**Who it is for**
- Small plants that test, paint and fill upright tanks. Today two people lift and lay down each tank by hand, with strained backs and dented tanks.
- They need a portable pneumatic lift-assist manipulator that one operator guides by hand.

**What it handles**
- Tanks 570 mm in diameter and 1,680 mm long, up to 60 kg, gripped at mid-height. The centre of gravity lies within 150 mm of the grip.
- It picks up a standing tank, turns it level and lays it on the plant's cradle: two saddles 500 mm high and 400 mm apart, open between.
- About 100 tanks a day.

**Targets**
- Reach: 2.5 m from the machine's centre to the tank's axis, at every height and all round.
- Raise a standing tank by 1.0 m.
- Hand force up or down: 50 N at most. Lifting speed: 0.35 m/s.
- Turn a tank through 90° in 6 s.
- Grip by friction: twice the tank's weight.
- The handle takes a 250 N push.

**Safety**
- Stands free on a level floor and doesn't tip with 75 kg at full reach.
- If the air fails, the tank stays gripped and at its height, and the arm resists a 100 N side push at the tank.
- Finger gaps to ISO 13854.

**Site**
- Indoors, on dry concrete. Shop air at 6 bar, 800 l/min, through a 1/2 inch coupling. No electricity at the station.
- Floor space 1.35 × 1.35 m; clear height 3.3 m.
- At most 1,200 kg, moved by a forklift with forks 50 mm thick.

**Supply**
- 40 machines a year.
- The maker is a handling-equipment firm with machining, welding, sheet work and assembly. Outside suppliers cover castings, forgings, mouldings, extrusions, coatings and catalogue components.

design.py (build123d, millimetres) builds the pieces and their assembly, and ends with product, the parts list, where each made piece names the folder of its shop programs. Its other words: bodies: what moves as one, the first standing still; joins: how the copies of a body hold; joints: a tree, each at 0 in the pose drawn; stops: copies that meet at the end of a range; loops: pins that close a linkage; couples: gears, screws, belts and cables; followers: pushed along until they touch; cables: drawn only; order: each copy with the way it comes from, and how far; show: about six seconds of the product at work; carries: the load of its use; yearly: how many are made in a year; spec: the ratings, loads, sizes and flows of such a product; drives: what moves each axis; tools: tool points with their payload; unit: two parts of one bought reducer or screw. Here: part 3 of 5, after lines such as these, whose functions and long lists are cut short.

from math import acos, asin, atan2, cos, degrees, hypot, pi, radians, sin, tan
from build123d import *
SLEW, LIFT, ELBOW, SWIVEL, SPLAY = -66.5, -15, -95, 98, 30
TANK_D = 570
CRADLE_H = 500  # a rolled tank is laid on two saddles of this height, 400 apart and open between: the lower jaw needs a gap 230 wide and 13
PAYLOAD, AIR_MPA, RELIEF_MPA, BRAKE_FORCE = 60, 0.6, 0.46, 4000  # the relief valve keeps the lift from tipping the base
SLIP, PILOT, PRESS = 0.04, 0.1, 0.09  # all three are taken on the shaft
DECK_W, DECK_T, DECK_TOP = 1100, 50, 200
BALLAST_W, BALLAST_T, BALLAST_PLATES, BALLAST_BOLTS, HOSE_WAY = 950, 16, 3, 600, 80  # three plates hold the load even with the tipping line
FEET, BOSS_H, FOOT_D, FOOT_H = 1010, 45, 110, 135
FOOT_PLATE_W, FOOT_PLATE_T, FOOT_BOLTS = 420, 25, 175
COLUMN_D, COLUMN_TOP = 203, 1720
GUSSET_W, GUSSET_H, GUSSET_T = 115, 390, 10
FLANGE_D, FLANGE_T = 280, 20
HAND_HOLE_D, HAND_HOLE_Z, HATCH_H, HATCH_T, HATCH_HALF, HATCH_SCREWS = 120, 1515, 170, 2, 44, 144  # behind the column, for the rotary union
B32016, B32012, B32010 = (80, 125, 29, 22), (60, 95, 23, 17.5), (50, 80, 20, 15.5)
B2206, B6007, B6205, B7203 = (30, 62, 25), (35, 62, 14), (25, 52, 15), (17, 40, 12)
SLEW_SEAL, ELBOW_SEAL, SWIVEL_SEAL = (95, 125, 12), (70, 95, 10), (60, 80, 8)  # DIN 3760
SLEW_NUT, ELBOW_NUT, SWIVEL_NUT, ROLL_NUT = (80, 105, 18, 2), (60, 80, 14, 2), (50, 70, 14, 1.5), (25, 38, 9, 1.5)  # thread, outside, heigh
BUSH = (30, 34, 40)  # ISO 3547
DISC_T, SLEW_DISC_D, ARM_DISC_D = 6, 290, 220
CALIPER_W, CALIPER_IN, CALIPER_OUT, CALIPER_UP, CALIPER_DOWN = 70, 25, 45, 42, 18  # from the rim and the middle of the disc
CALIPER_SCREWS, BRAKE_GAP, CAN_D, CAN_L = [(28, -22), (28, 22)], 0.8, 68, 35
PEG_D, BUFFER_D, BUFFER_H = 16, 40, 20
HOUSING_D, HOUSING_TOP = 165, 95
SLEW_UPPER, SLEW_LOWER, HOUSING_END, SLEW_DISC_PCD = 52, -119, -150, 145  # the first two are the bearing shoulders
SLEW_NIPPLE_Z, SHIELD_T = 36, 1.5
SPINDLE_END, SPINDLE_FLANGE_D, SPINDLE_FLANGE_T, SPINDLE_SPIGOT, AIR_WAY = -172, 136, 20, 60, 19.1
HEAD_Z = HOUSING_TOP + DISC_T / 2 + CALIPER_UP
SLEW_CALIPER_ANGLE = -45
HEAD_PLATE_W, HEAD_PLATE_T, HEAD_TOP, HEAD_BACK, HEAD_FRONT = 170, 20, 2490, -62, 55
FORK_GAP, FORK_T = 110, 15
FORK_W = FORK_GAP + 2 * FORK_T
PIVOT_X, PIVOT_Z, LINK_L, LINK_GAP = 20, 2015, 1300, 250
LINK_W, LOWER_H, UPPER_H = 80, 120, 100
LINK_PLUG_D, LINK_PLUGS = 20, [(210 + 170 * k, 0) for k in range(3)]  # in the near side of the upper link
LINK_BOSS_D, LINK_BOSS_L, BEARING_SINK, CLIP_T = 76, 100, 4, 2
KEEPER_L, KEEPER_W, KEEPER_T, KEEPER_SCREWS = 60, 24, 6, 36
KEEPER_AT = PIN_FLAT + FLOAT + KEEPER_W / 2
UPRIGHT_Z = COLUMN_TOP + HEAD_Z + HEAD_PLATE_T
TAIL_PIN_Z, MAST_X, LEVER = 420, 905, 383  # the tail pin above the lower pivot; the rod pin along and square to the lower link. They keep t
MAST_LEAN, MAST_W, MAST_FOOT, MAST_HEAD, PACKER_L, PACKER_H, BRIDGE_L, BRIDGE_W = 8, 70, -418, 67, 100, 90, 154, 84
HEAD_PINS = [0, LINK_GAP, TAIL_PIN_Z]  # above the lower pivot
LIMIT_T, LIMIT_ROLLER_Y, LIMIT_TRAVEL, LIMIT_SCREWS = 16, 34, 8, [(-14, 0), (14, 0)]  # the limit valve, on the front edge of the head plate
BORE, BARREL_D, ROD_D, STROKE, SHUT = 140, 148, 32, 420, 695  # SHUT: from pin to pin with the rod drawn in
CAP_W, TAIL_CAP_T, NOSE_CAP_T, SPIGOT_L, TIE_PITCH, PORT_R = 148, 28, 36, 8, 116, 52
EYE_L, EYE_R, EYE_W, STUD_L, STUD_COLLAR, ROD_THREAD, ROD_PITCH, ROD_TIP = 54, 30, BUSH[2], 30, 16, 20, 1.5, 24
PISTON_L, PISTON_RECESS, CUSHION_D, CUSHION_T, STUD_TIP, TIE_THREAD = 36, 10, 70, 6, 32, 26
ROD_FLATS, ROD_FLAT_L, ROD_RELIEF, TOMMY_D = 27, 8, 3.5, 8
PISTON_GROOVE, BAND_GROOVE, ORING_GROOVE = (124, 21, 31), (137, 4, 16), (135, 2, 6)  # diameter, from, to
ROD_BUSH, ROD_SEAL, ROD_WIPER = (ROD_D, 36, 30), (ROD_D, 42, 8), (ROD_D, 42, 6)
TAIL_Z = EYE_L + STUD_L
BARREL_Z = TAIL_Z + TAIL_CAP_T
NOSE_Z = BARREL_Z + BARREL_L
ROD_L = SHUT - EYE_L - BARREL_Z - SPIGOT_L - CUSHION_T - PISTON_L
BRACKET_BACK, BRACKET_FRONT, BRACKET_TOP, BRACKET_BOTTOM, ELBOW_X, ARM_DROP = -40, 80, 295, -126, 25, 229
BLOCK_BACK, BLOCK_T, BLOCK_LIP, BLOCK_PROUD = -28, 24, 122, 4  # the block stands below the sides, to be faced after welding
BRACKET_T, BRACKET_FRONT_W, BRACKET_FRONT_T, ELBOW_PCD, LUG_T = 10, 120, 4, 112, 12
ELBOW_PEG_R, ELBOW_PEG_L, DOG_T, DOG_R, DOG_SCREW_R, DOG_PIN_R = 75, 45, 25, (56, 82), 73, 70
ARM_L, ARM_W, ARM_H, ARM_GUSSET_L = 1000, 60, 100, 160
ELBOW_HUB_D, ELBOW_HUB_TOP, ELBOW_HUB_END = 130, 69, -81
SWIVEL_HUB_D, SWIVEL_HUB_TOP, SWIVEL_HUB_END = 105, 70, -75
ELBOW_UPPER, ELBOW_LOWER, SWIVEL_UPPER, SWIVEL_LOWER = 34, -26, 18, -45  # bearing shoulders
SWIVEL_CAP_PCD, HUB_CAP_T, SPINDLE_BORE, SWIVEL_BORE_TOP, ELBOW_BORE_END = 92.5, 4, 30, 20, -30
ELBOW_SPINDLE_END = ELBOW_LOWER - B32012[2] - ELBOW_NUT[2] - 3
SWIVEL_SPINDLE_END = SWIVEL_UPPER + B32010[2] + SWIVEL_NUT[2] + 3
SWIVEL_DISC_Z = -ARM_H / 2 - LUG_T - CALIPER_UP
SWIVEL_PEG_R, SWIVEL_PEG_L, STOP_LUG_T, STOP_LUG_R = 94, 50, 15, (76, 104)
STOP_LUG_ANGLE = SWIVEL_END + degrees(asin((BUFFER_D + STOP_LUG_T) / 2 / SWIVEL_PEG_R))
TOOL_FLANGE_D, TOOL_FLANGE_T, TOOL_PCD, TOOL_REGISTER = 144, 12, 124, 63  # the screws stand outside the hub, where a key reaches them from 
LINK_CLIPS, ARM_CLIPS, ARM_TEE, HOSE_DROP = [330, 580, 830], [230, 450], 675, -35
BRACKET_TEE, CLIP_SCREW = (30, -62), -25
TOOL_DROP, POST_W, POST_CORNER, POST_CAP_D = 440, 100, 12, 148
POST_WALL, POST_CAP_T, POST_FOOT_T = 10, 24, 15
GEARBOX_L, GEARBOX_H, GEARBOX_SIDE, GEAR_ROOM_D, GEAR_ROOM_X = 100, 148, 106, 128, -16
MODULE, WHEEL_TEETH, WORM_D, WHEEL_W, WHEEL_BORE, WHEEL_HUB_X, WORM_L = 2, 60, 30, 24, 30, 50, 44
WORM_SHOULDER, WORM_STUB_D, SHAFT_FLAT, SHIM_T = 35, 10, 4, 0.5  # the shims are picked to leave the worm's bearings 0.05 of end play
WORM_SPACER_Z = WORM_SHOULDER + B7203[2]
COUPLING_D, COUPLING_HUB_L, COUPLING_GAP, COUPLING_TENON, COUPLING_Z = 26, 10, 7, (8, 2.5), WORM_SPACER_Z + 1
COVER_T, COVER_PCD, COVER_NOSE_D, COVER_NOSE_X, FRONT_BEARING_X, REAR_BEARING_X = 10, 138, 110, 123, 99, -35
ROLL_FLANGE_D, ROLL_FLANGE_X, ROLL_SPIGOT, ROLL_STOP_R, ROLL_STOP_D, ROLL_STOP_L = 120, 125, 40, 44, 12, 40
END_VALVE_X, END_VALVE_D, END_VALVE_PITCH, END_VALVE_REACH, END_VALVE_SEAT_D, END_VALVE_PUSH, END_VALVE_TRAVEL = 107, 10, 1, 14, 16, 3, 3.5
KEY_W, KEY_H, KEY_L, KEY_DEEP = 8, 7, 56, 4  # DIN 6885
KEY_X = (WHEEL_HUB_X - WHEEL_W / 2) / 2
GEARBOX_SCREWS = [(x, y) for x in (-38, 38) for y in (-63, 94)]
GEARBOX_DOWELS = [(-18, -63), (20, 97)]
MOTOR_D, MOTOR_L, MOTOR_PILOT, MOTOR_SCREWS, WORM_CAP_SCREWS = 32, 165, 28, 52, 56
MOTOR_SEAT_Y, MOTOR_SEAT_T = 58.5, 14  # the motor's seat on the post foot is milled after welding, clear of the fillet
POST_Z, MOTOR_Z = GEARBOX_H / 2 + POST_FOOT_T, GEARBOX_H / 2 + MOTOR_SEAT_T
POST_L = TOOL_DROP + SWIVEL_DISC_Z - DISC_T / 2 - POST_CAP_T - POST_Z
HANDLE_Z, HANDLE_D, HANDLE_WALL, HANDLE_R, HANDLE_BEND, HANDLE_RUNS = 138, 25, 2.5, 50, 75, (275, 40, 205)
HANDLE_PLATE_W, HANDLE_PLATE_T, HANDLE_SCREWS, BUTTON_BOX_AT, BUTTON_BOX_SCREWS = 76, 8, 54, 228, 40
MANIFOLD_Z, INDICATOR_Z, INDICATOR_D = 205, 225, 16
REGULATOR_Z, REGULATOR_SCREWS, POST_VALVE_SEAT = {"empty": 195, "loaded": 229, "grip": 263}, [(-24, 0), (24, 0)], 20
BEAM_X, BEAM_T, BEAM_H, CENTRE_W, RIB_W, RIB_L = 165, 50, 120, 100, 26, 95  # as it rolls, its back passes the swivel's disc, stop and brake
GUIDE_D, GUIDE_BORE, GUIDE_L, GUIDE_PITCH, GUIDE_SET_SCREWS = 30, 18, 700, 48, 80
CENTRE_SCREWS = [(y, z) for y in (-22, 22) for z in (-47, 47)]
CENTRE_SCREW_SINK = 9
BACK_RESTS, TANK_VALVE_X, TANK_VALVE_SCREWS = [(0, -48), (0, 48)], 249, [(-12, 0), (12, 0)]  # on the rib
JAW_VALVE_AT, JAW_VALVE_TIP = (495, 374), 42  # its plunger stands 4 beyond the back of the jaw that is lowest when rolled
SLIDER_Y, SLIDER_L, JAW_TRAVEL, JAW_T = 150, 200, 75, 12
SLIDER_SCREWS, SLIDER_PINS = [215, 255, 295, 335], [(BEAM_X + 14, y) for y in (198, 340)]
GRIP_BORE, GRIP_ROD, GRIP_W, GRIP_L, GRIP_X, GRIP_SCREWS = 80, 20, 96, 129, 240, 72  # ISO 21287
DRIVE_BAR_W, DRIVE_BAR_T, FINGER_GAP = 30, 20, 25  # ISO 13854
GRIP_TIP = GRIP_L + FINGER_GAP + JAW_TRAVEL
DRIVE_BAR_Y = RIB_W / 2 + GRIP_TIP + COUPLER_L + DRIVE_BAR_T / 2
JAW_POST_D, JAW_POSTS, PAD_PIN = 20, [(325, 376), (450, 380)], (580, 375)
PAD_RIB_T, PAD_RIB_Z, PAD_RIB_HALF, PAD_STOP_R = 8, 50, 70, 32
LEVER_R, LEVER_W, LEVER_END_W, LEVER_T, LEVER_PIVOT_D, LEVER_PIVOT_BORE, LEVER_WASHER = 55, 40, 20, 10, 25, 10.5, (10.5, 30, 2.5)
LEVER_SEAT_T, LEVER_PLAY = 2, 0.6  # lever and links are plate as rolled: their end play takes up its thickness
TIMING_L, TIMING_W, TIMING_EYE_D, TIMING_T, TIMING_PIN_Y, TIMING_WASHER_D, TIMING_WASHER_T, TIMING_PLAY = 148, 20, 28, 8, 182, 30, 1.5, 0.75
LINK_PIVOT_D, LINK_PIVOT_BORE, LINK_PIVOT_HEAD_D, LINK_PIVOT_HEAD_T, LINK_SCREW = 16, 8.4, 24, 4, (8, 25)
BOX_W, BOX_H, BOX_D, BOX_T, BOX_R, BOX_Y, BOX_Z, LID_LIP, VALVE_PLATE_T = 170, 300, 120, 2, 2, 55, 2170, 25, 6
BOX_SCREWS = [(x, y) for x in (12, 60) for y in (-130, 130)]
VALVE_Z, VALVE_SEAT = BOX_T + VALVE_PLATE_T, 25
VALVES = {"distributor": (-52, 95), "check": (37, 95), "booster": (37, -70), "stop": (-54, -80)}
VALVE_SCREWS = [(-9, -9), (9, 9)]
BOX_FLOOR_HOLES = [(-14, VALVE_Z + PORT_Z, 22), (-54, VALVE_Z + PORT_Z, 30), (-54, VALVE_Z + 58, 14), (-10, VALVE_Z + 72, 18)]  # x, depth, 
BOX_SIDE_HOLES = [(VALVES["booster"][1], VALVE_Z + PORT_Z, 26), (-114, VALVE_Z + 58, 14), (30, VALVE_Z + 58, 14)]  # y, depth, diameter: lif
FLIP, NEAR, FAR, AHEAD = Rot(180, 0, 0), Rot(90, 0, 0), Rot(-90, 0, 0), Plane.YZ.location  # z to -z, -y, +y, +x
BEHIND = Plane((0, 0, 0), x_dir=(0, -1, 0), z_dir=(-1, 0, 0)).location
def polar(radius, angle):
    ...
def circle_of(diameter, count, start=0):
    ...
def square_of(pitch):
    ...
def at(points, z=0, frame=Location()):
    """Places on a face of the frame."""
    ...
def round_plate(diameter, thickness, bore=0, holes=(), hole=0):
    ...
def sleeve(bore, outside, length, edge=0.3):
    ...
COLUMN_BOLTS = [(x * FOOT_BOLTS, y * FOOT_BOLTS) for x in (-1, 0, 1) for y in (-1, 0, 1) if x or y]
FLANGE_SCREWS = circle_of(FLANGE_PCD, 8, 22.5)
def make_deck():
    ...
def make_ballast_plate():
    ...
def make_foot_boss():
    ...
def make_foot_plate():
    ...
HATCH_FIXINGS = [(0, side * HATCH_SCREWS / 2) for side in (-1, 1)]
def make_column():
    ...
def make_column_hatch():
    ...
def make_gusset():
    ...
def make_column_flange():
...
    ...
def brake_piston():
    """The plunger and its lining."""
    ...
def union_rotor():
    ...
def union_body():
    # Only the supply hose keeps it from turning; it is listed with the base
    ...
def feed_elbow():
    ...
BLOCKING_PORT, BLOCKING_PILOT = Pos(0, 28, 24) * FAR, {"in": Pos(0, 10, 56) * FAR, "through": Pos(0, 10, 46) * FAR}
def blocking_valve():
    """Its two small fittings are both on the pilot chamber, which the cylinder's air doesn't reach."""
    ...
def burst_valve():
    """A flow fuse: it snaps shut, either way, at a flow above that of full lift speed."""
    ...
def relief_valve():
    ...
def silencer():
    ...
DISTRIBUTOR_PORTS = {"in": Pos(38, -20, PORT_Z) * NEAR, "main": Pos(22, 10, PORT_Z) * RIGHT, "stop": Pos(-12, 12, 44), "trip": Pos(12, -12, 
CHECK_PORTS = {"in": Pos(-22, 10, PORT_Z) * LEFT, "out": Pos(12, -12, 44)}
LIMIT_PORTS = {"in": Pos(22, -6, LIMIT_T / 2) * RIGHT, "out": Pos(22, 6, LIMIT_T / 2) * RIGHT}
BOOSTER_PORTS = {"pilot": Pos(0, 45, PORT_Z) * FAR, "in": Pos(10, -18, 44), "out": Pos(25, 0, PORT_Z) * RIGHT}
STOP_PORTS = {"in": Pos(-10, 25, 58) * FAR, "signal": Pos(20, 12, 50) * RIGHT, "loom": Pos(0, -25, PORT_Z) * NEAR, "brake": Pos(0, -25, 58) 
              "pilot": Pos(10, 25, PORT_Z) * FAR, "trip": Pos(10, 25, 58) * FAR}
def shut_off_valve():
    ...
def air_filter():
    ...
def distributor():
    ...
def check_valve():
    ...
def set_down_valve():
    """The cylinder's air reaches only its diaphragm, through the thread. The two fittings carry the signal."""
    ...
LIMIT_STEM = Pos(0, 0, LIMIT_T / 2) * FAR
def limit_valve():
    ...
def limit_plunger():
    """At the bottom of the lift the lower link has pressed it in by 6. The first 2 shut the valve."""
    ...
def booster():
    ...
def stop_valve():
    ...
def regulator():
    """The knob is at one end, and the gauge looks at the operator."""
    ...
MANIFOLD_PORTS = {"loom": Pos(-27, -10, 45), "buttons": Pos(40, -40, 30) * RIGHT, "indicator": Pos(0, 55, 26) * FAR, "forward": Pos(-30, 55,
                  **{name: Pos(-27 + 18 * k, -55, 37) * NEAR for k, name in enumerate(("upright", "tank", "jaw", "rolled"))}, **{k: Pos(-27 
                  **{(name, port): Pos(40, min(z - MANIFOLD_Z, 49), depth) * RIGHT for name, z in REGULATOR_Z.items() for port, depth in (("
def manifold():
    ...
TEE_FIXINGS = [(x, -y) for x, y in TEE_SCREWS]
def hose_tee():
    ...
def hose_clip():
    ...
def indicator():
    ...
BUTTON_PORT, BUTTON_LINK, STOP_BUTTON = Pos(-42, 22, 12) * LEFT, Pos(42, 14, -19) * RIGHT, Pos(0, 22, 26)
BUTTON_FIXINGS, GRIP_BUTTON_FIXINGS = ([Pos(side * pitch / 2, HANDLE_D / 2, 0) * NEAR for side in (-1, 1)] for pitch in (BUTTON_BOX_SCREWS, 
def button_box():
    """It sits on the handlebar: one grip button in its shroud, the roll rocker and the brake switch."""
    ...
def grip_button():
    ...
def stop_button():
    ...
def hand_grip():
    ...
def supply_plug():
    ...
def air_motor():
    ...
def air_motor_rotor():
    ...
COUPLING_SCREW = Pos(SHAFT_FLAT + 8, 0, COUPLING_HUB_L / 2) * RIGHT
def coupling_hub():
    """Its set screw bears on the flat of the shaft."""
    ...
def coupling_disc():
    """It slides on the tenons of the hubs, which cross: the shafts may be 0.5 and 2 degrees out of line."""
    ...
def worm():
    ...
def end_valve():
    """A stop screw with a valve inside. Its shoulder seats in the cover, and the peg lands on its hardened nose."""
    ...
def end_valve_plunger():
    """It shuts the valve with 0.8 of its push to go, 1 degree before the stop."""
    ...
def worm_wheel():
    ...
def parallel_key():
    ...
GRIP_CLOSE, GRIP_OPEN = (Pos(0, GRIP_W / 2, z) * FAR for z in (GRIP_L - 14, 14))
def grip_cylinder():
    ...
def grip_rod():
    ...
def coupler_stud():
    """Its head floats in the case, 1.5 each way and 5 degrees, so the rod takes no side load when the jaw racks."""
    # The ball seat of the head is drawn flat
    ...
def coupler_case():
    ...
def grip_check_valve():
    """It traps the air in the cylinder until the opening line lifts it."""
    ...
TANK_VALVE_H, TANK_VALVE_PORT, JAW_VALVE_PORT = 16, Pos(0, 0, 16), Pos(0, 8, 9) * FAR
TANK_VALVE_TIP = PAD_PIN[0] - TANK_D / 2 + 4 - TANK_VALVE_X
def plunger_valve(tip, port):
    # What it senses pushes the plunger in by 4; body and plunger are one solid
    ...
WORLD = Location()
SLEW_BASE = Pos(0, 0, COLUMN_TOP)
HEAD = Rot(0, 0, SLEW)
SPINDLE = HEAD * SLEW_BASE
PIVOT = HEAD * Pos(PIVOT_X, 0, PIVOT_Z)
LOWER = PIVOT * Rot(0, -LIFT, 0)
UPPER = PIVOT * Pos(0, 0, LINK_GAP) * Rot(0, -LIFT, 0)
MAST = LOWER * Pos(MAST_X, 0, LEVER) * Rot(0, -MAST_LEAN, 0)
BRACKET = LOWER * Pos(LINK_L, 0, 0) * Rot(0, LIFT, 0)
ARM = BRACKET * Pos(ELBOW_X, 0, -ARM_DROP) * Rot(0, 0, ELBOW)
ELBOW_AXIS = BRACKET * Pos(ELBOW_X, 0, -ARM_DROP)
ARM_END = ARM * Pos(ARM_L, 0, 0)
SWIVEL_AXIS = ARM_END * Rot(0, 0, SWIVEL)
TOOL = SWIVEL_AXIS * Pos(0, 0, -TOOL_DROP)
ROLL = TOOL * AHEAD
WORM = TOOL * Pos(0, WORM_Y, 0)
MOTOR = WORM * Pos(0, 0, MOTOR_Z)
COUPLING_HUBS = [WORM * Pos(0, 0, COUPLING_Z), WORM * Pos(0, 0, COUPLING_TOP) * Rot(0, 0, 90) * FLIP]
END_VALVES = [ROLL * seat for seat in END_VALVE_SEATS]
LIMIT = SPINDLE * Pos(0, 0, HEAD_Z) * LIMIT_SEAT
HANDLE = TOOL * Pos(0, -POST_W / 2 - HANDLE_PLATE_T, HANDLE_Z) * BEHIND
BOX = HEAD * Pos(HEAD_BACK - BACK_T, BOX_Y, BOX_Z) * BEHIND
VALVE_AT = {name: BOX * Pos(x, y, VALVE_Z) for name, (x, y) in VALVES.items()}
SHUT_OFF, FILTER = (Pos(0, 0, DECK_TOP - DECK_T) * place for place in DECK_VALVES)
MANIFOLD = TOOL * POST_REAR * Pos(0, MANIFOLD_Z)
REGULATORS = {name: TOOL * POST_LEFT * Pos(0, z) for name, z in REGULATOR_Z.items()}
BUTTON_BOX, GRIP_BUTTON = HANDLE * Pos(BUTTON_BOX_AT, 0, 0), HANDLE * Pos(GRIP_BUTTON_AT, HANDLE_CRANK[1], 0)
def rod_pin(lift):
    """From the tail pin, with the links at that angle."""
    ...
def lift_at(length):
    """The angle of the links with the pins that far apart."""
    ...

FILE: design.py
LIFT_LOW, LIFT_HIGH = lift_at(SHUT + STROKE), lift_at(SHUT)  # 30 degrees down and up
LIFT_LAY = degrees(asin((CRADLE_H + TANK_D / 2 + TOOL_DROP + ARM_DROP - PIVOT_Z) / LINK_L))  # 25.6 degrees down
ROD_PIN = rod_pin(LIFT)
TAIL_PIN = PIVOT * Pos(0, 0, TAIL_PIN_Z) * Rot(0, -degrees(atan2(ROD_PIN.Z, ROD_PIN.X)), 0)
CYLINDER = TAIL_PIN * AHEAD
TAIL_CAP, NOSE_CAP = CYLINDER * Pos(0, 0, BARREL_Z) * Rot(0, 0, -90) * Rot(0, 180, 0), CYLINDER * Pos(0, 0, NOSE_Z)
ROD = CYLINDER * Pos(0, 0, ROD_PIN.length - EYE_L - ROD_L)
PISTON = ROD * Pos(0, 0, -PISTON_L)
EYES = [TAIL_PIN, TAIL_PIN * Pos(ROD_PIN.length, 0, 0) * Rot(0, 180, 0)]
BLOCKING, RELIEF = (NOSE_CAP * Rot(0, 0, angle) * Pos(0, CAP_W / 2, NOSE_CAP_T / 2) * FAR for angle in (0, -90))
BURST, SET_DOWN = BLOCKING * BLOCKING_PORT, NOSE_CAP * SENSE_PORT

PINS = [PIVOT * Pos(0, 0, z) * FAR * Rot(0, 0, 180) for z in HEAD_PINS] + [BRACKET * Pos(0, BRACKET_T - FORK_T, z) * FAR for z in (0, LINK_GAP)] + [MAST * FAR * Rot(0, 0, 90)]
KEEPERS = [pin * Pos(KEEPER_AT, 0, FORK_W / 2) for pin in PINS]
BOSSES = [link_frame * Pos(x, 0, 0) * FAR for x in (0, LINK_L) for link_frame in (LOWER, UPPER)]
BOSS_ENDS = [boss * side for boss in BOSSES for side in (FLIP, WORLD)]

CALIPERS = [SPINDLE * Rot(0, 0, SLEW_CALIPER_ANGLE) * Pos(SLEW_DISC_D / 2, 0, HOUSING_TOP + DISC_T / 2),
            ELBOW_AXIS * Rot(0, 0, -90) * Pos(ARM_DISC_D / 2, 0, ELBOW_HUB_TOP + DISC_T / 2),
            ARM_END * Rot(0, 0, 180) * Pos(ARM_DISC_D / 2, 0, SWIVEL_DISC_Z)]
DOG = ARM * Rot(0, 0, 180) * Pos(0, 0, ELBOW_HUB_TOP + DISC_T)

BUFFERS = [ELBOW_AXIS * Pos(ELBOW_PEG_R, 0, ELBOW_FLANGE_Z - BUFFER_H), SWIVEL_AXIS * Pos(SWIVEL_PEG_R, 0, TOOL_FLANGE_Z)]
STOP_LUGS = [ARM_END * Rot(0, 0, side * STOP_LUG_ANGLE) for side in (-1, 1)]
NIPPLES = [SLEW_BASE * SLEW_NIPPLE, ARM * ELBOW_NIPPLE, ARM_END * SWIVEL_NIPPLE]
CLIPS = [LOWER * Pos(x, LINK_W / 2, 0) * FAR for x in LINK_CLIPS] + [ARM * Pos(x, ARM_W / 2, HOSE_DROP) * FAR for x in ARM_CLIPS]
TEES = [BRACKET * Pos(BRACKET_TEE[0], BRACKET_W / 2, BRACKET_TEE[1]) * FAR, ARM * Pos(ARM_TEE, ARM_W / 2, HOSE_DROP) * FAR]

JAWS = [TOOL, TOOL * FLIP]
GRIPS = [TOOL * Pos(GRIP_X, RIB_W / 2, 0) * FAR, TOOL * Pos(GRIP_X, -RIB_W / 2, 0) * NEAR * Rot(0, 0, 180)]
JAW_VALVE = JAWS[1] * Pos(0, 0, BEAM_H / 2) * JAW_VALVE_SEAT
PADS = [jaw * Pos(*PAD_PIN) * Rot(0, 0, SPLAY) for jaw in JAWS]
LEVER_ANGLE = degrees(asin((LEVER_R ** 2 + TIMING_PIN_Y ** 2 - TIMING_L ** 2) / (2 * LEVER_R * TIMING_PIN_Y)))
LEVER_END = polar(LEVER_R, LEVER_ANGLE)
LEVER_PIVOT = TOOL * Pos(BEAM_X, 0, BEAM_H / 2)
TIMING = [LEVER_PIVOT * Rot(0, 0, turn) * Pos(*LEVER_END, JAW_T) * Rot(0, 0, degrees(atan2(TIMING_PIN_Y - LEVER_END[1], -LEVER_END[0]))) for turn in (0, 180)]
TIMING_PINS = [bar * Pos(x, 0, 0) for x in (0, TIMING_L) for bar in TIMING]
GROMMETS = dict(zip(("feed", "loom", "brake", "limit", "lift", "block", "signal"), [BOX * BOX_FLOOR * Pos(x, z) for x, z, _ in BOX_FLOOR_HOLES] + [BOX * BOX_SIDE * Pos(y, z) for y, z, _ in BOX_SIDE_HOLES]))
HATCH = Pos(0, 0, HAND_HOLE_Z)
PLUG = Pos(1000, 640, 13) * Rot(0, 0, -15) * RIGHT

if __name__ == "__main__":
    boss, ballast, gusset, pin, keeper, link_boss = make_foot_boss(), make_ballast_plate(), make_gusset(), make_pivot_pin(), make_keeper(), make_link_boss()
    pivot_spacer, eye_spacer, packer, eye, tie_rod, catch = make_pivot_spacer(), make_eye_spacer(), make_mast_packer(), make_cylinder_eye(), make_tie_rod(), make_catch_plate()
    guide, slider, jaw_plate, jaw_post, drive_bar, timing_link = make_guide_rod(), make_slider(), make_jaw_plate(), make_jaw_post(), make_drive_bar(), make_timing_link()
    pad_plate, pad_rubber, pad_rib = make_pad_plate(), make_pad_rubber(), make_pad_rib()
    foot, foot_nut, washer, tie_nut, clinch = levelling_foot(), hex_nut(24, 12), sleeve(21, 37, 3), hex_nut(10, 8.4), clinch_nut()
    cups, cones = ({size: build(size) for size in (B32016, B32012, B32010)} for build in (bearing_cup, bearing_cone))
    outers, inners = ({size: build(size) for size in (B2206, B6007, B6205, B7203)} for build in (outer_ring, inner_ring))
    caps = {size: cap_screw(*size) for size in ((4, 25), (5, 16), (5, 20), (5, 30), (6, 16), LINK_SCREW, (8, 30), (8, 55), (8, 60), (8, 140), (10, 30), (10, 35), (10, 40), (12, 35), (12, 40), (16, 40))}
    buttons = {size: button_screw(*size) for size in ((4, 8), (5, 8), (5, 12), (5, 35), (8, 16), (8, 20), (8, 25))}
    bolts = {size: hex_bolt(*size) for size in ((8, 16), (10, 20), (20, 55), (20, 80))}
    clip_ring, bush, pad_bush, cushion = circlip(), sleeve(BUSH[0] + 0.06, *BUSH[1:]), flanged_bush(), make_cushion()
    brake, brake_pad, gauged, tee, clip, cap_ring = caliper(), brake_piston(), regulator(), hose_tee(), hose_clip(), o_ring(ORING_GROOVE[0], 3)
    grip, grip_piston, grub, link_pivot, thrust = grip_cylinder(), grip_rod(), set_screw(8, 10), make_link_pivot(), sleeve(LINK_PIVOT_D + 0.2, TIMING_WASHER_D, TIMING_WASHER_T)
    housing_dowel, long_pin, short_pin, line_grommet = dowel(8, 24), spring_pin(8, 24), spring_pin(8, 20), grommet(BOX_FLOOR_HOLES[2][2])
    stop_lug, pad_pin, nipple, buffer, rest, grip_check = make_stop_lug(), make_pad_pin(), grease_nipple(), sleeve(PEG_D - 0.5, BUFFER_D, BUFFER_H, 1), back_rest(), grip_check_valve()
    thin_nut, end_plug, side_plug, stud, case = hex_nut(20, PISTON_RECESS), rod_plug(), link_plug(), coupler_stud(), coupler_case()
    worm_spacer, shim, hub, hub_screw, stop_screw, stop_plunger = make_worm_spacer(), round_plate(B7203[1] - 2 * PILOT, SHIM_T, 28), coupling_hub(), set_screw(4, 8), end_valve(), end_valve_plunger()
    deck_z, column_z = DECK_TOP - DECK_T, DECK_TOP + FOOT_PLATE_T
    ballast_z, sides = deck_z - BALLAST_PLATES * BALLAST_T, (WORLD, FLIP)
    assembly = Compound(children=[
        Pos(0, 0, deck_z) * make_deck(),  # Deck-1
        *[place * boss for place in at(square_of(FEET), deck_z - BOSS_H)],  # Foot boss
        *[place * foot for place in at(square_of(FEET))],  # Levelling foot
        *[place * foot_nut for place in at(square_of(FEET), deck_z - BOSS_H - 12)],  # Foot nut
        *[Pos(0, 0, deck_z - k * BALLAST_T) * ballast for k in range(1, BALLAST_PLATES + 1)],  # Ballast plate
        *[place * washer for place in at(square_of(BALLAST_BOLTS), -ballast_z, FLIP) + at(COLUMN_BOLTS, column_z)],  # Washer
        *[place * bolts[20, 80] for place in at(square_of(BALLAST_BOLTS), 3 - ballast_z, FLIP)],  # Ballast bolt
        Pos(0, 0, DECK_TOP) * make_foot_plate(),  # Foot plate-1
        Pos(0, 0, column_z) * make_column(),  # Column-1
        *[Rot(0, 0, 45 + 90 * k) * Pos(COLUMN_D / 2, GUSSET_T / 2, column_z) * NEAR * gusset for k in range(4)],  # Gusset
        Pos(0, 0, COLUMN_TOP - FLANGE_T) * make_column_flange(),  # Column flange-1
        *[place * bolts[20, 55] for place in at(COLUMN_BOLTS, column_z + 3)],  # Column bolt
        HATCH * make_column_hatch(),  # Column hatch-1
        *[place * buttons[5, 8] for place in at(HATCH_FIXINGS, COLUMN_D / 2 + HATCH_T, HATCH * FAR)],  # Hatch screw
        PLUG * supply_plug(),  # Supply plug-1
        SHUT_OFF * shut_off_valve(),  # Shut-off valve-1
        FILTER * air_filter(),  # Air filter-1
        *[place * caps[5, 30] for valve in (SHUT_OFF, FILTER) for place in at(VALVE_SCREWS, VALVE_SEAT, valve)],  # Valve screw

        SLEW_BASE * make_slew_housing(),  # Slew housing-1
        SLEW_BASE * make_slew_flange(),  # Slew flange-1
        *[place * caps[16, 40] for place in at(FLANGE_SCREWS, FLANGE_T, SLEW_BASE * FLIP)],  # Flange screw
        *[SLEW_BASE * place * cups[B32016] for place in (Pos(0, 0, SLEW_UPPER), Pos(0, 0, SLEW_LOWER) * FLIP)],  # Slew bearing cup
        *[SPINDLE * place * cones[B32016] for place in (Pos(0, 0, SLEW_UPPER), Pos(0, 0, SLEW_LOWER) * FLIP)],  # Slew bearing cone
        SLEW_BASE * Pos(0, 0, HOUSING_TOP) * FLIP * lip_seal(SLEW_SEAL),  # Slew seal-1
        SLEW_BASE * Pos(0, 0, HOUSING_TOP) * make_slew_disc(),  # Slew disc-1
        *[place * buttons[8, 16] for place in at(SLEW_DISC_SCREWS, HOUSING_TOP + DISC_T, SLEW_BASE)],  # Disc screw
        SPINDLE * make_slew_spindle(),  # Slew spindle-1
        SPINDLE * Pos(0, 0, SLEW_LOWER - B32016[2]) * FLIP * make_grease_shield(),  # Grease shield-1
        SPINDLE * Pos(0, 0, SLEW_LOWER - B32016[2] - SHIELD_T) * FLIP * lock_nut(SLEW_NUT),  # Slew nut-1
        *[place * nipple for place in NIPPLES],  # Grease nipple
        *[place * caps[12, 40] for place in at(SPINDLE_SCREWS, HEAD_Z + HEAD_PLATE_T, SPINDLE)],  # Spindle screw
        SPINDLE * Pos(0, 0, SPINDLE_END) * union_rotor(),  # Rotary union rotor-1
        SLEW_BASE * Pos(0, 0, SPINDLE_END) * union_body(),  # Rotary union body-1
        SPINDLE * Pos(0, 0, HEAD_Z + 10) * feed_elbow(),  # Feed elbow-1
        *[place * brake for place in CALIPERS],  # Brake caliper
        *[place * brake_pad for place in CALIPERS],  # Brake piston
        *[place * caps[8, 60] for body in CALIPERS[::2] for place in at(CALIPER_SCREWS, CALIPER_DOWN - 9, body * FLIP)],  # Caliper screw
        *[place * caps[10, 30] for place in at(CALIPER_SCREWS, CALIPER_UP + LUG_T, CALIPERS[1])],  # Lug screw

        SPINDLE * Pos(0, 0, HEAD_Z) * make_head_plate(),  # Head plate-1
        HEAD * Pos(0, -FORK_GAP / 2, UPRIGHT_Z) * NEAR * make_near_upright(),  # Near upright-1
        HEAD * Pos(0, FORK_W / 2, UPRIGHT_Z) * NEAR * make_far_upright(),  # Far upright-1
        HEAD * Pos(HEAD_BACK, 0, BACK_Z) * BEHIND * make_back_plate(),  # Back plate-1
        *[place * Pos(0, 0, -FORK_W / 2) * pin for place in PINS],  # Pivot pin
        *[place * keeper for place in KEEPERS],  # Keeper
        *[place * Pos(0, side * KEEPER_SCREWS / 2, KEEPER_T) * bolts[8, 16] for place in KEEPERS for side in (-1, 1)],  # Keeper screw
        LIMIT * limit_valve(),  # Limit valve-1
        LIMIT * LIMIT_STEM * limit_plunger(),  # Limit plunger-1
        *[place * caps[4, 25] for place in at(LIMIT_SCREWS, LIMIT_T, LIMIT)],  # Limit valve screw

        BOX * make_valve_box(),  # Valve box-1
        BOX * Pos(0, 0, LID_Z) * Rot(0, 180, 0) * make_valve_box_lid(),  # Valve box lid-1
        BOX * Pos(0, 0, BOX_T) * make_valve_plate(),  # Valve plate-1
        *[place * caps[6, 16] for place in at(BOX_SCREWS, VALVE_Z, BOX)],  # Box screw
        *[BOX * place * Pos(0, 0, -BOX_T) * FLIP * clinch for place in LID_FIXINGS],  # Clinch nut
        *[BOX * place * Pos(0, 0, BOX_T) * buttons[4, 8] for place in LID_FIXINGS],  # Lid screw
        GROMMETS["feed"] * grommet(BOX_FLOOR_HOLES[0][2]),  # Feed grommet-1
        GROMMETS["loom"] * grommet(BOX_FLOOR_HOLES[1][2]),  # Loom grommet-1
        *[GROMMETS[name] * line_grommet for name in ("brake", "block", "signal")],  # Line grommet
        GROMMETS["limit"] * grommet(BOX_FLOOR_HOLES[3][2]),  # Limit grommet-1
        GROMMETS["lift"] * grommet(BOX_SIDE_HOLES[0][2]),  # Lift hose grommet-1
        VALVE_AT["distributor"] * distributor(),  # Distributor-1
        VALVE_AT["check"] * check_valve(),  # Check valve-1
        VALVE_AT["booster"] * booster(),  # Booster regulator-1
        VALVE_AT["stop"] * stop_valve(),  # Stop valve-1
        *[place * caps[5, 30] for place in at(VALVE_FIXINGS, VALVE_Z + VALVE_SEAT, BOX)],  # Valve screw

        LOWER * make_lower_link(),  # Lower link-1
        UPPER * make_upper_link(),  # Upper link-1
        *[place * side_plug for place in at(LINK_PLUGS, LINK_W / 2, UPPER * NEAR)],  # Link plug
        *[place * link_boss for place in BOSSES],  # Link boss
        *[end * Pos(0, 0, CIRCLIP_Z) * clip_ring for end in BOSS_ENDS],  # Circlip
        *[end * Pos(0, 0, CIRCLIP_Z + CLIP_T) * outers[B2206] for end in BOSS_ENDS],  # Pivot bearing outer
        *[end * Pos(0, 0, CIRCLIP_Z + CLIP_T) * inners[B2206] for end in BOSS_ENDS],  # Pivot bearing inner
        *[end * Pos(0, 0, LINK_BOSS_L / 2) * pivot_spacer for end in BOSS_ENDS],  # Pivot spacer
        *[LOWER * Pos(MAST_X + LEVER * tan(radians(MAST_LEAN)), y, 0) * NEAR * packer for y in (-LINK_W / 2, FORK_GAP / 2)],  # Mast packer
        MAST * Pos(0, -FORK_GAP / 2, 0) * NEAR * make_near_mast_bar(),  # Near mast bar-1
        MAST * Pos(0, FORK_W / 2, 0) * NEAR * make_far_mast_bar(),  # Far mast bar-1
        MAST * Pos(0, 0, MAST_HEAD) * make_mast_bridge(),  # Mast bridge-1

        *[place * NEAR * eye for place in EYES],  # Cylinder eye
        *[place * side * Pos(0, 0, FORK_GAP / 2 - EYE_SPACER_L) * eye_spacer for place in (PINS[2], PINS[5]) for side in sides],  # Eye spacer
        *[place * NEAR * Pos(0, 0, -EYE_W / 2) * bush for place in EYES],  # Plain bush
        CYLINDER * Pos(0, 0, EYE_L) * make_tail_stud(),  # Tail stud-1
        CYLINDER * Pos(0, 0, EYE_L) * thin_nut,  # Eye nut-1
        TAIL_CAP * make_tail_cap(),  # Tail cap-1
        NOSE_CAP * make_nose_cap(),  # Nose cap-1
        CYLINDER * Pos(0, 0, BARREL_Z) * make_barrel(),  # Barrel-1
        *[cap * Pos(0, 0, -(ORING_GROOVE[1] + ORING_GROOVE[2]) / 2) * cap_ring for cap in (TAIL_CAP, NOSE_CAP)],  # Cap O-ring
        *[place * tie_rod for place in at(square_of(TIE_PITCH), TAIL_Z + 1, CYLINDER)],  # Tie rod
        *[place * tie_nut for place in at(square_of(TIE_PITCH), TAIL_CAP_T - 12, TAIL_CAP)],  # Tie rod nut
        NOSE_CAP * sleeve(ROD_D + PILOT, *ROD_BUSH[1:]),  # Rod bush-1
        NOSE_CAP * FLIP * lip_seal(ROD_SEAL),  # Rod seal-1
        NOSE_CAP * Pos(0, 0, NOSE_CAP_T - ROD_WIPER[2]) * lip_seal(ROD_WIPER),  # Rod wiper-1
        BLOCKING * blocking_valve(),  # Blocking valve-1
        BURST * burst_valve(),  # Burst valve-1
        RELIEF * relief_valve(),  # Relief valve-1
        SET_DOWN * set_down_valve(),  # Set-down valve-1
        TAIL_CAP * Pos(0, CAP_W / 2, TAIL_CAP_T / 2) * FAR * silencer(),  # Silencer-1
        ROD * make_piston_rod(),  # Piston rod-1
        PISTON * make_piston(),  # Piston-1
        PISTON * thin_nut,  # Piston nut-1
        *[PISTON * Pos(0, 0, z) * cushion for z in (-CUSHION_T, PISTON_L)],  # Cushion
        ROD * Pos(0, 0, -ROD_RELIEF / 2) * o_ring(ROD_THREAD - 3, 2.5),  # Rod O-ring-1
        PISTON * Pos(0, 0, PISTON_GROOVE[1] + 0.2) * sleeve(PISTON_GROOVE[0], BORE + 2, 9.6, 3),  # Piston seal-1
        PISTON * Pos(0, 0, BAND_GROOVE[1] + 0.2) * sleeve(BAND_GROOVE[0], BORE - 0.15, 11.6),  # Wear band-1

        BRACKET * Pos(0, -FORK_GAP / 2, 0) * NEAR * make_near_bracket_side(),  # Near bracket side-1
        BRACKET * Pos(0, BRACKET_W / 2, 0) * NEAR * make_far_bracket_side(),  # Far bracket side-1
        BRACKET * Pos(BRACKET_FRONT, 0, (BRACKET_TOP + BLOCK_TOP) / 2) * AHEAD * make_bracket_front(),  # Bracket front-1
        BRACKET * Pos(ELBOW_X, 0, BRACKET_BOTTOM) * make_elbow_block(),  # Elbow block-1
        CALIPERS[1] * Pos(0, 0, CALIPER_UP) * make_elbow_caliper_lug(),  # Elbow caliper lug-1
        ELBOW_AXIS * make_elbow_spindle(),  # Elbow spindle-1
        *[place * caps[10, 40] for place in at(ELBOW_SCREWS, ELBOW_FLANGE_Z + BLOCK_T, ELBOW_AXIS)],  # Elbow screw
        *[ARM * place * cups[B32012] for place in (Pos(0, 0, ELBOW_UPPER), Pos(0, 0, ELBOW_LOWER) * FLIP)],  # Elbow bearing cup
        *[ELBOW_AXIS * place * cones[B32012] for place in (Pos(0, 0, ELBOW_UPPER), Pos(0, 0, ELBOW_LOWER) * FLIP)],  # Elbow bearing cone
        ARM * Pos(0, 0, ELBOW_HUB_TOP) * FLIP * lip_seal(ELBOW_SEAL),  # Elbow seal-1
        ELBOW_AXIS * Pos(0, 0, ELBOW_LOWER - B32012[2]) * FLIP * lock_nut(ELBOW_NUT),  # Elbow nut-1
        *[place * catch for place in (ELBOW_AXIS * Pos(0, 0, ELBOW_SPINDLE_END) * FLIP, SWIVEL_AXIS * Pos(0, 0, SWIVEL_SPINDLE_END))],  # Catch plate
        *[place * Pos(0, 0, HUB_CAP_T) * bolts[10, 20] for place in (ELBOW_AXIS * Pos(0, 0, ELBOW_SPINDLE_END) * FLIP, SWIVEL_AXIS * Pos(0, 0, SWIVEL_SPINDLE_END))],  # Catch bolt
        BUFFERS[0] * Pos(0, 0, BUFFER_H + BLOCK_T - ELBOW_PEG_L) * dowel(PEG_D, ELBOW_PEG_L),  # Elbow stop peg-1
        *[place * buffer for place in BUFFERS],  # Stop buffer

        ARM * make_swing_tube(),  # Swing tube-1
        ARM * make_elbow_hub(),  # Elbow hub-1
        ARM_END * make_swivel_hub(),  # Swivel hub-1
        ARM * Pos(ELBOW_HUB_D / 2, GUSSET_T / 2, -ARM_H / 2) * NEAR * make_arm_gusset(),  # Arm gusset-1
        *[place * Pos(0, STOP_LUG_T / 2, 0) * NEAR * stop_lug for place in STOP_LUGS],  # Stop lug
        CALIPERS[2] * Pos(0, 0, CALIPER_UP) * make_swivel_caliper_pad(),  # Swivel caliper pad-1
        ARM * Pos(0, 0, ELBOW_HUB_TOP) * make_elbow_disc(),  # Elbow disc-1
        *[place * buttons[8, 16] for place in at(ELBOW_DISC_SCREWS, ELBOW_HUB_TOP + DISC_T, ARM)],  # Disc screw
        DOG * make_stop_dog(),  # Stop dog-1
        *[place * buttons[8, 20] for place in at(DOG_SCREWS, DISC_T, DOG * FLIP)],  # Dog screw
        *[place * short_pin for place in at(DOG_PINS, 0.5 - DISC_T, DOG)],  # Dog pin
        ARM * Pos(0, 0, ELBOW_HUB_END) * FLIP * make_elbow_cap(),  # Elbow cap-1
        ARM_END * Pos(0, 0, SWIVEL_HUB_TOP) * make_swivel_cap(),  # Swivel cap-1
        *[place * buttons[5, 12] for place in at(ELBOW_CAP_SCREWS, HUB_CAP_T - ELBOW_HUB_END, ARM * FLIP) + at(SWIVEL_CAP_SCREWS, SWIVEL_HUB_TOP + HUB_CAP_T, ARM_END)],  # Cap screw
        *[place * clip for place in CLIPS],  # Hose clip
        *[place * Pos(0, CLIP_SCREW, 3) * buttons[4, 8] for place in CLIPS],  # Clip screw
        *[place * tee for place in TEES],  # Hose tee
        *[place * caps[4, 25] for block in TEES for place in at(TEE_FIXINGS, 20, block)],  # Tee screw

        SWIVEL_AXIS * make_swivel_spindle(),  # Swivel spindle-1
        *[ARM_END * place * cups[B32010] for place in (Pos(0, 0, SWIVEL_UPPER), Pos(0, 0, SWIVEL_LOWER) * FLIP)],  # Swivel bearing cup
        *[SWIVEL_AXIS * place * cones[B32010] for place in (Pos(0, 0, SWIVEL_UPPER), Pos(0, 0, SWIVEL_LOWER) * FLIP)],  # Swivel bearing cone
        ARM_END * Pos(0, 0, SWIVEL_HUB_END) * lip_seal(SWIVEL_SEAL),  # Swivel seal-1
        SWIVEL_AXIS * Pos(0, 0, SWIVEL_UPPER + B32010[2]) * lock_nut(SWIVEL_NUT),  # Swivel nut-1
        SWIVEL_AXIS * Pos(0, 0, TOOL_FLANGE_Z - DISC_T) * make_swivel_disc(),  # Swivel disc-1
        *[place * caps[10, 35] for place in at(TOOL_SCREWS, TOOL_FLANGE_Z + TOOL_FLANGE_T, SWIVEL_AXIS)],  # Tool screw
        BUFFERS[1] * Pos(0, 0, BUFFER_H - SWIVEL_PEG_L) * dowel(PEG_D, SWIVEL_PEG_L),  # Swivel stop peg-1
        TOOL * Pos(0, 0, POST_Z + POST_L) * make_post_cap(),  # Post cap-1
        TOOL * make_post(),  # Post-1
        TOOL * Pos(0, 0, GEARBOX_H / 2) * make_post_foot(),  # Post foot-1
        TOOL * POST_LEFT * Pos(0, HANDLE_Z) * make_handle_plate(),  # Handle plate-1

        HANDLE * make_handlebar(),  # Handlebar-1
        *[place * caps[6, 16] for place in at(square_of(HANDLE_SCREWS), HANDLE_PLATE_T, TOOL * POST_LEFT * Pos(0, HANDLE_Z))],  # Handle screw
        HANDLE * Pos(HANDLE_END, HANDLE_CRANK[1]) * RIGHT * hand_grip(),  # Hand grip-1
        BUTTON_BOX * button_box(),  # Button box-1
        BUTTON_BOX * STOP_BUTTON * stop_button(),  # Stop button-1
        GRIP_BUTTON * grip_button(),  # Grip button-1
        *[box * place * Pos(0, 0, HANDLE_D) * buttons[5, 35] for box, fixings in ((BUTTON_BOX, BUTTON_FIXINGS), (GRIP_BUTTON, GRIP_BUTTON_FIXINGS)) for place in fixings],  # Button box screw
        MANIFOLD * manifold(),  # Tool valves-1
        *[REGULATORS[name] * gauged for name in ("empty", "loaded")],  # Pilot regulator
        REGULATORS["grip"] * gauged,  # Grip regulator-1
        *[place * caps[5, 30] for place in at(MANIFOLD_SCREWS, POST_VALVE_SEAT, MANIFOLD)],  # Valve screw
        *[place * caps[5, 30] for unit in REGULATORS.values() for place in at(REGULATOR_SCREWS, POST_VALVE_SEAT, unit)],  # Valve screw
        TOOL * POST_FRONT * Pos(0, INDICATOR_Z) * indicator(),  # Grip indicator-1
        TOOL * POST_REAR * Pos(0, INDICATOR_LINE_Z) * grommet(INDICATOR_LINE_HOLE, POST_WALL),  # Post grommet-1

        TOOL * make_roll_housing(),  # Roll housing-1
        *[TOOL * Pos(x, y, MOTOR_Z if y > MOTOR_SEAT_Y else POST_Z) * caps[8, 30] for x, y in GEARBOX_SCREWS],  # Housing screw
        *[place * housing_dowel for place in at(GEARBOX_DOWELS, GEARBOX_H / 2 - 12, TOOL)],  # Housing dowel
        ROLL * make_roll_cover(),  # Roll cover-1
        *[place * caps[5, 20] for place in at(COVER_SCREWS, GEARBOX_L / 2 + COVER_T, ROLL)],  # Cover screw
        ROLL * make_roll_shaft(),  # Roll shaft-1
        ROLL * Pos(0, ROLL_STOP_R, BEAM_BACK - ROLL_STOP_L) * dowel(ROLL_STOP_D, ROLL_STOP_L),  # Roll stop peg-1
        *[place * stop_screw for place in END_VALVES],  # Roll end valve
        *[place * Pos(0, 0, push) * stop_plunger for place, push in zip(END_VALVES, (END_VALVE_PUSH, 0))],  # Roll end plunger
        ROLL * Pos(0, 0, FRONT_BEARING_X) * outers[B6007],  # Front bearing outer-1
        ROLL * Pos(0, 0, FRONT_BEARING_X) * inners[B6007],  # Front bearing inner-1
        ROLL * Pos(0, 0, REAR_BEARING_X) * outers[B6205],  # Rear bearing outer-1
        ROLL * Pos(0, 0, REAR_BEARING_X) * inners[B6205],  # Rear bearing inner-1
        ROLL * Pos(0, 0, WHEEL_HUB_X) * make_front_spacer(),  # Front spacer-1
        ROLL * Pos(0, 0, REAR_BEARING_X + B6205[2]) * make_rear_spacer(),  # Rear spacer-1
        ROLL * Pos(0, 0, REAR_BEARING_X) * FLIP * lock_nut(ROLL_NUT),  # Roll nut-1
        ROLL * Pos(0, WHEEL_BORE / 2 - KEY_DEEP, KEY_X) * FAR * parallel_key(),  # Key-1
        ROLL * worm_wheel(),  # Worm wheel-1
        WORM * worm(),  # Worm-1
        *[WORM * side * Pos(0, 0, WORM_SHOULDER) * outers[B7203] for side in sides],  # Worm bearing outer
        *[WORM * side * Pos(0, 0, WORM_SHOULDER) * inners[B7203] for side in sides],  # Worm bearing inner
        *[WORM * side * Pos(0, 0, WORM_SPACER_Z) * worm_spacer for side in sides],  # Worm spacer
        *[WORM * side * Pos(0, 0, GEARBOX_H / 2 - SHIM_T) * shim for side in sides],  # Worm shim
        *[place * hub for place in COUPLING_HUBS],  # Coupling hub
        *[place * COUPLING_SCREW * hub_screw for place in COUPLING_HUBS],  # Coupling screw
        COUPLING_HUBS[0] * Pos(0, 0, COUPLING_HUB_L) * coupling_disc(),  # Coupling disc-1
        WORM * FLIP * Pos(0, 0, GEARBOX_H / 2) * make_worm_cap(),  # Worm cap-1
        *[place * caps[6, 16] for place in at(circle_of(WORM_CAP_SCREWS, 2), GEARBOX_H / 2 + KEEPER_T, WORM * FLIP)],  # Worm cap screw
        MOTOR * air_motor(),  # Air motor-1
        MOTOR * Rot(0, 0, 90) * air_motor_rotor(),  # Air motor rotor-1
        *[place * caps[5, 16] for place in at(circle_of(MOTOR_SCREWS, 2), 8, MOTOR)],  # Motor screw

        TOOL * make_centre_block(),  # Centre block-1
        *[place * caps[8, 55] for place in at(CENTRE_SCREWS, BEAM_FRONT - CENTRE_SCREW_SINK, ROLL)],  # Centre screw
        *[place * guide for place in at(GUIDES, 0, TOOL * FAR)],  # Guide rod
        *[place * end_plug for end in (FAR, NEAR) for place in at(GUIDES, GUIDE_L / 2, TOOL * end)],  # Rod plug
        *[place * grub for place in at(SET_SCREWS, BEAM_FRONT, ROLL)],  # Set screw
        *[place * grip for place in GRIPS],  # Grip cylinder
        *[place * grip_piston for place in GRIPS],  # Grip rod
        *[place * Pos(0, 0, GRIP_TIP) * stud for place in GRIPS],  # Coupler stud
        *[place * Pos(0, 0, GRIP_TIP) * case for place in GRIPS],  # Coupler case
        *[place * GRIP_CLOSE * grip_check for place in GRIPS],  # Grip check valve
        *[place * rest for place in at(BACK_RESTS, 0, TOOL * RIB_END)],  # Back rest
        TOOL * RIB_UNDER * plunger_valve(TANK_VALVE_TIP, TANK_VALVE_PORT),  # Tank valve-1
        *[place * caps[4, 25] for place in at(TANK_VALVE_SCREWS, TANK_VALVE_H, TOOL * RIB_UNDER)],  # Tank valve screw
        *[place * caps[8, 140] for barrel in GRIPS for place in at(square_of(GRIP_SCREWS), GRIP_L - 1, barrel)],  # Grip cylinder screw
        *[jaw * slider for jaw in JAWS],  # Slider
        *[place * bush for jaw in JAWS for y in (SLIDER_Y, SLIDER_Y + SLIDER_L - BUSH[2]) for place in at(GUIDES, y, jaw * FAR)],  # Plain bush
        *[jaw * Pos(0, 0, z) * jaw_plate for jaw in JAWS for z in (BEAM_H / 2, -BEAM_H / 2 - JAW_T)],  # Jaw plate
        *[place * jaw_post for jaw in JAWS for place in at(JAW_POSTS, 0, jaw)],  # Jaw post
        *[jaw * Pos(*PAD_PIN) * pad_pin for jaw in JAWS],  # Pad pin
        *[jaw * Pos(GRIP_X, DRIVE_BAR_Y) * drive_bar for jaw in JAWS],  # Drive bar
        *[jaw * Pos(GRIP_X, DRIVE_BAR_Y + DRIVE_BAR_T / 2) * FAR * caps[12, 35] for jaw in JAWS],  # Rod screw
        *[place * side * Pos(0, 0, BEAM_H / 2 + JAW_T) * buttons[8, 25] for jaw in JAWS for side in sides for place in at(JAW_SCREWS, 0, jaw)],  # Jaw screw
        *[jaw * Pos(*PAD_STOP) * side * Pos(0, 0, BEAM_H / 2 + JAW_T - 20) * short_pin for jaw in JAWS for side in sides],  # Pad stop pin
        *[place * side * Pos(0, 0, BEAM_H / 2 + JAW_T - 24) * long_pin for jaw in JAWS for side in sides for place in at(SLIDER_PINS, 0, jaw)],  # Jaw pin
        JAW_VALVE * plunger_valve(JAW_VALVE_TIP, JAW_VALVE_PORT),  # Jaw valve-1
        *[place * caps[4, 25] for place in at(TANK_VALVE_SCREWS, TANK_VALVE_H, JAW_VALVE)],  # Jaw valve screw
        *[pad * pad_plate for pad in PADS],  # Pad plate
        *[pad * pad_rubber for pad in PADS],  # Pad rubber
        *[pad * Pos(0, 0, z) * pad_rib for pad in PADS for z in (PAD_RIB_Z, -PAD_RIB_Z - PAD_RIB_T)],  # Pad rib
        *[pad * side * Pos(0, 0, PAD_RIB_Z + PAD_RIB_T) * pad_bush for pad in PADS for side in sides],  # Pad bush
        LEVER_PIVOT * Pos(0, 0, LEVER_SEAT_T) * Rot(0, 0, LEVER_ANGLE) * make_timing_lever(),  # Timing lever-1
        LEVER_PIVOT * make_lever_pivot(),  # Lever pivot-1
        LEVER_PIVOT * Pos(0, 0, LEVER_PIVOT_H) * sleeve(*LEVER_WASHER),  # Lever washer-1
        LEVER_PIVOT * Pos(0, 0, LEVER_PIVOT_H + LEVER_WASHER[2]) * caps[10, 30],  # Lever screw-1
        *[place * Pos(0, 0, TIMING_WASHER_T) * timing_link for place in TIMING],  # Timing link
        *[place * link_pivot for place in TIMING_PINS],  # Link pivot
        *[place * Pos(0, 0, LINK_PIVOT_H) * caps[LINK_SCREW] for place in TIMING_PINS],  # Link screw
        *[place * thrust for place in TIMING_PINS],  # Thrust washer
    ])


# ================================================================ the product
WHITE, BLACK, ZINC, DARK, ANODISED = "#e6e4d8 paint", "black paint", "zinc steel", "blackened steel", "#1c1b20 anodised aluminium"
S235, S355, C45, CRMO, FREE, ALU = "mild steel S235", "structural steel S355", "steel C45", "alloy steel 42CrMo4", "free-cutting steel 11SMnPb30", "aluminium 6061-T6"
NBR = {"material": "rubber NBR", "finish": "black rubber"}
X, Y, Z, NX, NY, NZ = (1, 0, 0), (0, 1, 0), (0, 0, 1), (-1, 0, 0), (0, -1, 0), (0, 0, -1)


def made(material, finish, *names, **more):
    return {name: {"folder": name.lower().replace(" ", "_"), "material": material, "finish": finish, **more} for name in names}


def bought(catalogue, *names, **more):
    return {name: {"bought": catalogue, **more} for name in names}


def thread(male, diameter, pitch, start, end, places=(WORLD,)):
    return [{"male": male, "d": diameter, "pitch": pitch, "from": point(place, 0, 0, start), "to": point(place, 0, 0, end)} for place in places]


def point(frame, x=0, y=0, z=0):
    return list((frame * Pos(x, y, z)).position)


def way(frame, direction=Z):
    return list(((frame * Pos(*direction)).position - frame.position).normalized())


def each(name, last=1, first=1, step=1):
    return [f"{name}-{k}" for k in range(first, last + 1, step)]


def one(*names):
    return [f"{name}-1" for name in names]


def put(copies, frame=WORLD, direction=Z, travel=150):
    return {"put": [copies] if isinstance(copies, str) else copies, "from": way(frame, direction), "travel": travel}


def moves(copies, frame, *legs):
    return {"put": [copies] if isinstance(copies, str) else copies, "path": [[Vector(leg).length * v for v in way(frame, leg)] for leg in legs]}


def group(name, first, *steps):
    return {"group": name, "steps": [{"put": [first] if isinstance(first, str) else first}, *steps]}


def joined(kind, host, *copies):
    return [[copy, host, kind] for copy in copies]


def rings(name, k):
    return [f"{name} outer-{k}", f"{name} inner-{k}"]


def taper(name, k):
    return [f"{name} bearing cup-{k}", f"{name} bearing cone-{k}"]


def pinning(k):
    """A pin goes in from the near side, and its keeper slides into the slot."""
    return [put(f"Pivot pin-{k}", PINS[k - 1], NZ, 200), put(f"Keeper-{k}", PINS[k - 1], X, 40), put(each("Keeper screw", 2 * k, 2 * k - 1), PINS[k - 1], Z, 40)]


def pin_set(*numbers):
    return [copy for k in numbers for copy in (f"Pivot pin-{k}", f"Keeper-{k}", *each("Keeper screw", 2 * k, 2 * k - 1))]


def bearings_into(*bosses):
    ends = [k for boss in bosses for k in (2 * boss - 1, 2 * boss)]
    return [put(copies, BOSS_ENDS[k - 1], Z, 60) for k in ends for copies in (f"Circlip-{k}", rings("Pivot bearing", k), f"Pivot spacer-{k}")]


def caliper_on(k):
    screws = put(each("Lug screw", 2), WORLD, Z, 40) if k == 2 else put(each("Caliper screw", k + 1, k), WORLD, NZ, 70)
    return [put([f"Brake caliper-{k}", f"Brake piston-{k}"], CALIPERS[k - 1], X, 100), screws]


def jaw_copies(k):
    return [f"Slider-{k}", f"Drive bar-{k}", f"Grip rod-{k}", f"Coupler stud-{k}", f"Coupler case-{k}", f"Rod screw-{k}", f"Pad pin-{k}", f"Link pivot-{k + 2}", f"Link screw-{k + 2}", f"Thrust washer-{k + 2}", *each("Plain bush", 4 * k + 2, 4 * k - 1),
            *each("Jaw plate", 2 * k, 2 * k - 1), *each("Jaw post", 2 * k, 2 * k - 1), *each("Jaw screw", 16 * k, 16 * k - 15), *each("Pad stop pin", 2 * k, 2 * k - 1), *each("Jaw pin", 4 * k, 4 * k - 3)]


def pad_copies(k):
    return [f"Pad plate-{k}", f"Pad rubber-{k}", *each("Pad rib", 2 * k, 2 * k - 1), *each("Pad bush", 2 * k, 2 * k - 1)]


def jaw_steps(k):
    jaw, pad = JAWS[k - 1], PADS[k - 1]
    return [group(f"pad {k}", f"Pad plate-{k}", put(each("Pad rib", 2 * k, 2 * k - 1), pad, Y, 80), put(f"Pad bush-{2 * k - 1}", pad, Z, 80), put(f"Pad bush-{2 * k}", pad, NZ, 80), put(f"Pad rubber-{k}", pad, NY, 60)),
            group(f"jaw {k}", f"Slider-{k}", put(each("Plain bush", 4 * k, 4 * k - 1), jaw, NY, 60), put(each("Plain bush", 4 * k + 2, 4 * k + 1), jaw, Y, 60),
                  put(f"Jaw plate-{2 * k}", jaw, NZ, 40), put(each("Jaw screw", 16 * k - 4, 16 * k - 7), jaw, NZ, 40),
                  put([f"Drive bar-{k}", f"Pad pin-{k}", *each("Jaw post", 2 * k, 2 * k - 1)], jaw), put(each("Jaw screw", 16 * k, 16 * k - 3), jaw, NZ, 40),
                  put(f"@pad {k}", jaw, Z, 260), put(f"Jaw plate-{2 * k - 1}", jaw), put(each("Jaw screw", 16 * k - 8, 16 * k - 15), jaw, Z, 40),
                  put([f"Pad stop pin-{2 * k - 1}", *each("Jaw pin", 4 * k - 2, 4 * k - 3)], jaw, Z, 40), put([f"Pad stop pin-{2 * k}", *each("Jaw pin", 4 * k, 4 * k - 1)], jaw, NZ, 40))]


def hinge(name, on, body, frame, axis=Z, **more):
    return {"name": name, "type": "hinge", "on": on, "moves": body, "at": point(frame), "axis": way(frame, axis), **more}


def slide(name, on, body, frame, axis=Z, **more):
    return {**hinge(name, on, body, frame, axis, **more), "type": "slide"}


def loop(first, second, frame):
    return {"between": [first, second], "at": point(frame), "axis": way(frame)}


def via(body, frame, spot, direction):
    return [body, point(frame, *spot), way(frame, direction)]


def leaves(body, port):
    return via(body, port, (0, 0, PORT_L), Z)


def enters(body, port):
    return via(body, port, (0, 0, PORT_L), NZ)


def hose(diameter, *through, finish="black rubber"):
    return {"d": diameter, "finish": finish, "through": list(through)}


def box_line(diameter, start, end, *middle):
    return hose(diameter, leaves("head", start), *(via("head", BOX, *spot) for spot in middle), enters("head", end), finish="blue plastic")


def under_post(name):
    """Where a line leaves the tool valves and hangs down behind the roll unit."""
    start = MANIFOLD * MANIFOLD_PORTS[name]
    x, y, _ = (TOOL.inverse() * start).position
    return leaves("post", start), via("post", TOOL, (x, y, -70), NZ)


def clamp_line(name, port, sag=-175):
    """In a loop below the roll unit that lets the clamp turn."""
    y0, y1 = ((TOOL.inverse() * place).position.Y for place in (MANIFOLD * MANIFOLD_PORTS[name], port))
    return hose(6, *under_post(name), via("post", TOOL, (75, (y0 + y1) / 2, sag), (1, (y1 - y0) / 245, 0)), enters("clamp", port))


def over_head(grommet, rise):
    """The way of a pilot line from inside the valve box over the head to the cylinder, tied to the lift hose."""
    side = (HEAD.inverse() * grommet).position
    return [via("head", grommet, (0, 0, -14), Z), via("head", grommet, (0, 0, 6), Z), via("head", HEAD, (-100 - rise, -88, side.Z + 110), Z),
            via("head", HEAD, (-85 - rise, -62, 2472), (0.1, 0.05, 1)), via("head", HEAD, (20, -50, 2580 + rise), (1, 0.05, 0)), via("cylinder", TAIL_PIN, (330, -10, 160 + rise), (1, 0.1, -0.15))]


def to_limit(port, side):
    """The way of a signal line from inside the valve box along the far side of the head plate to the limit valve."""
    return [via("head", GROMMETS["limit"], (2.5 * side, 0, -14), Z), via("head", GROMMETS["limit"], (2.5 * side, 0, 10), Z), via("head", HEAD, (-160, 70 - 3 * side, 1900), NZ),
            via("head", HEAD, (-90, 95, 1858 + 3 * side), X), via("head", HEAD, (70, 95, 1864 + 3 * side), X), via("head", HEAD, (97, 68, 1870 + 5 * side), NY), enters("head", LIMIT * LIMIT_PORTS[port])]


def backwards(points):
    return [[body, spot, [-v for v in heading]] for body, spot, heading in reversed(points)]


DISTRIBUTOR, CHECK, BOOSTER, STOP = ({name: VALVE_AT[valve] * port for name, port in spots.items()} for valve, spots in zip(VALVES, (DISTRIBUTOR_PORTS, CHECK_PORTS, BOOSTER_PORTS, STOP_PORTS)))
PULL = RELIEF_MPA * pi / 4 * (BORE ** 2 - ROD_D ** 2)  # 6700 N
GRIP_FORCE = AIR_MPA * pi / 4 * (GRIP_BORE ** 2 - GRIP_ROD ** 2)  # 2830 N a jaw, of which the guides pass 1800 N or more to the pad
BRAKES = ("slew brake", "elbow brake", "swivel brake")
STEEL = {"finish": "steel"}
CALIPER = "spring-applied floating disc brake caliper, 4 kN, with lever, air release cylinder and release screw"
WORM_SET = "worm reducer set, module 2, 60:1, centres 75, self-locking"
PLUNGERS = [("limit", "head", LIMIT * LIMIT_STEM * FLIP, (0, LIMIT_TRAVEL), "Limit plunger-1", "Limit valve-1", "Lower link-1"),  # joint, body, way in, range, plunger, valve, what pushes it
            ("upright end", "post", END_VALVES[0], (-END_VALVE_PUSH, END_VALVE_TRAVEL - END_VALVE_PUSH), "Roll end plunger-1", "Roll end valve-1", "Roll stop peg-1"),
            ("rolled end", "post", END_VALVES[1], (0, END_VALVE_TRAVEL), "Roll end plunger-2", "Roll end valve-2", "Roll stop peg-1")]
LIMIT_VALVE = "roller plunger valve, 3/2, normally open, pushed shut, spring return, 10 bar"
END_VALVE = "hardened stop screw M10x1 with a 3/2 end valve, normally open, spring return, 10 bar"
COUPLER, COUPLING = "floating rod coupler M12, 1.5 offset, 5 degrees, 5 kN", "steel Oldham coupling 26, D-bores 10, 10 N m"

product = {
    "name": "Pneumatic lift-assist manipulator with tank clamp",
    "yearly": 40,
    "pieces": {
        **made(S235, BLACK, "Deck", "Ballast plate", "Foot boss"),
        **made(S235, WHITE, "Foot plate", "Column", "Gusset", "Column flange", "Handle plate", "Elbow cap", "Swivel cap"),
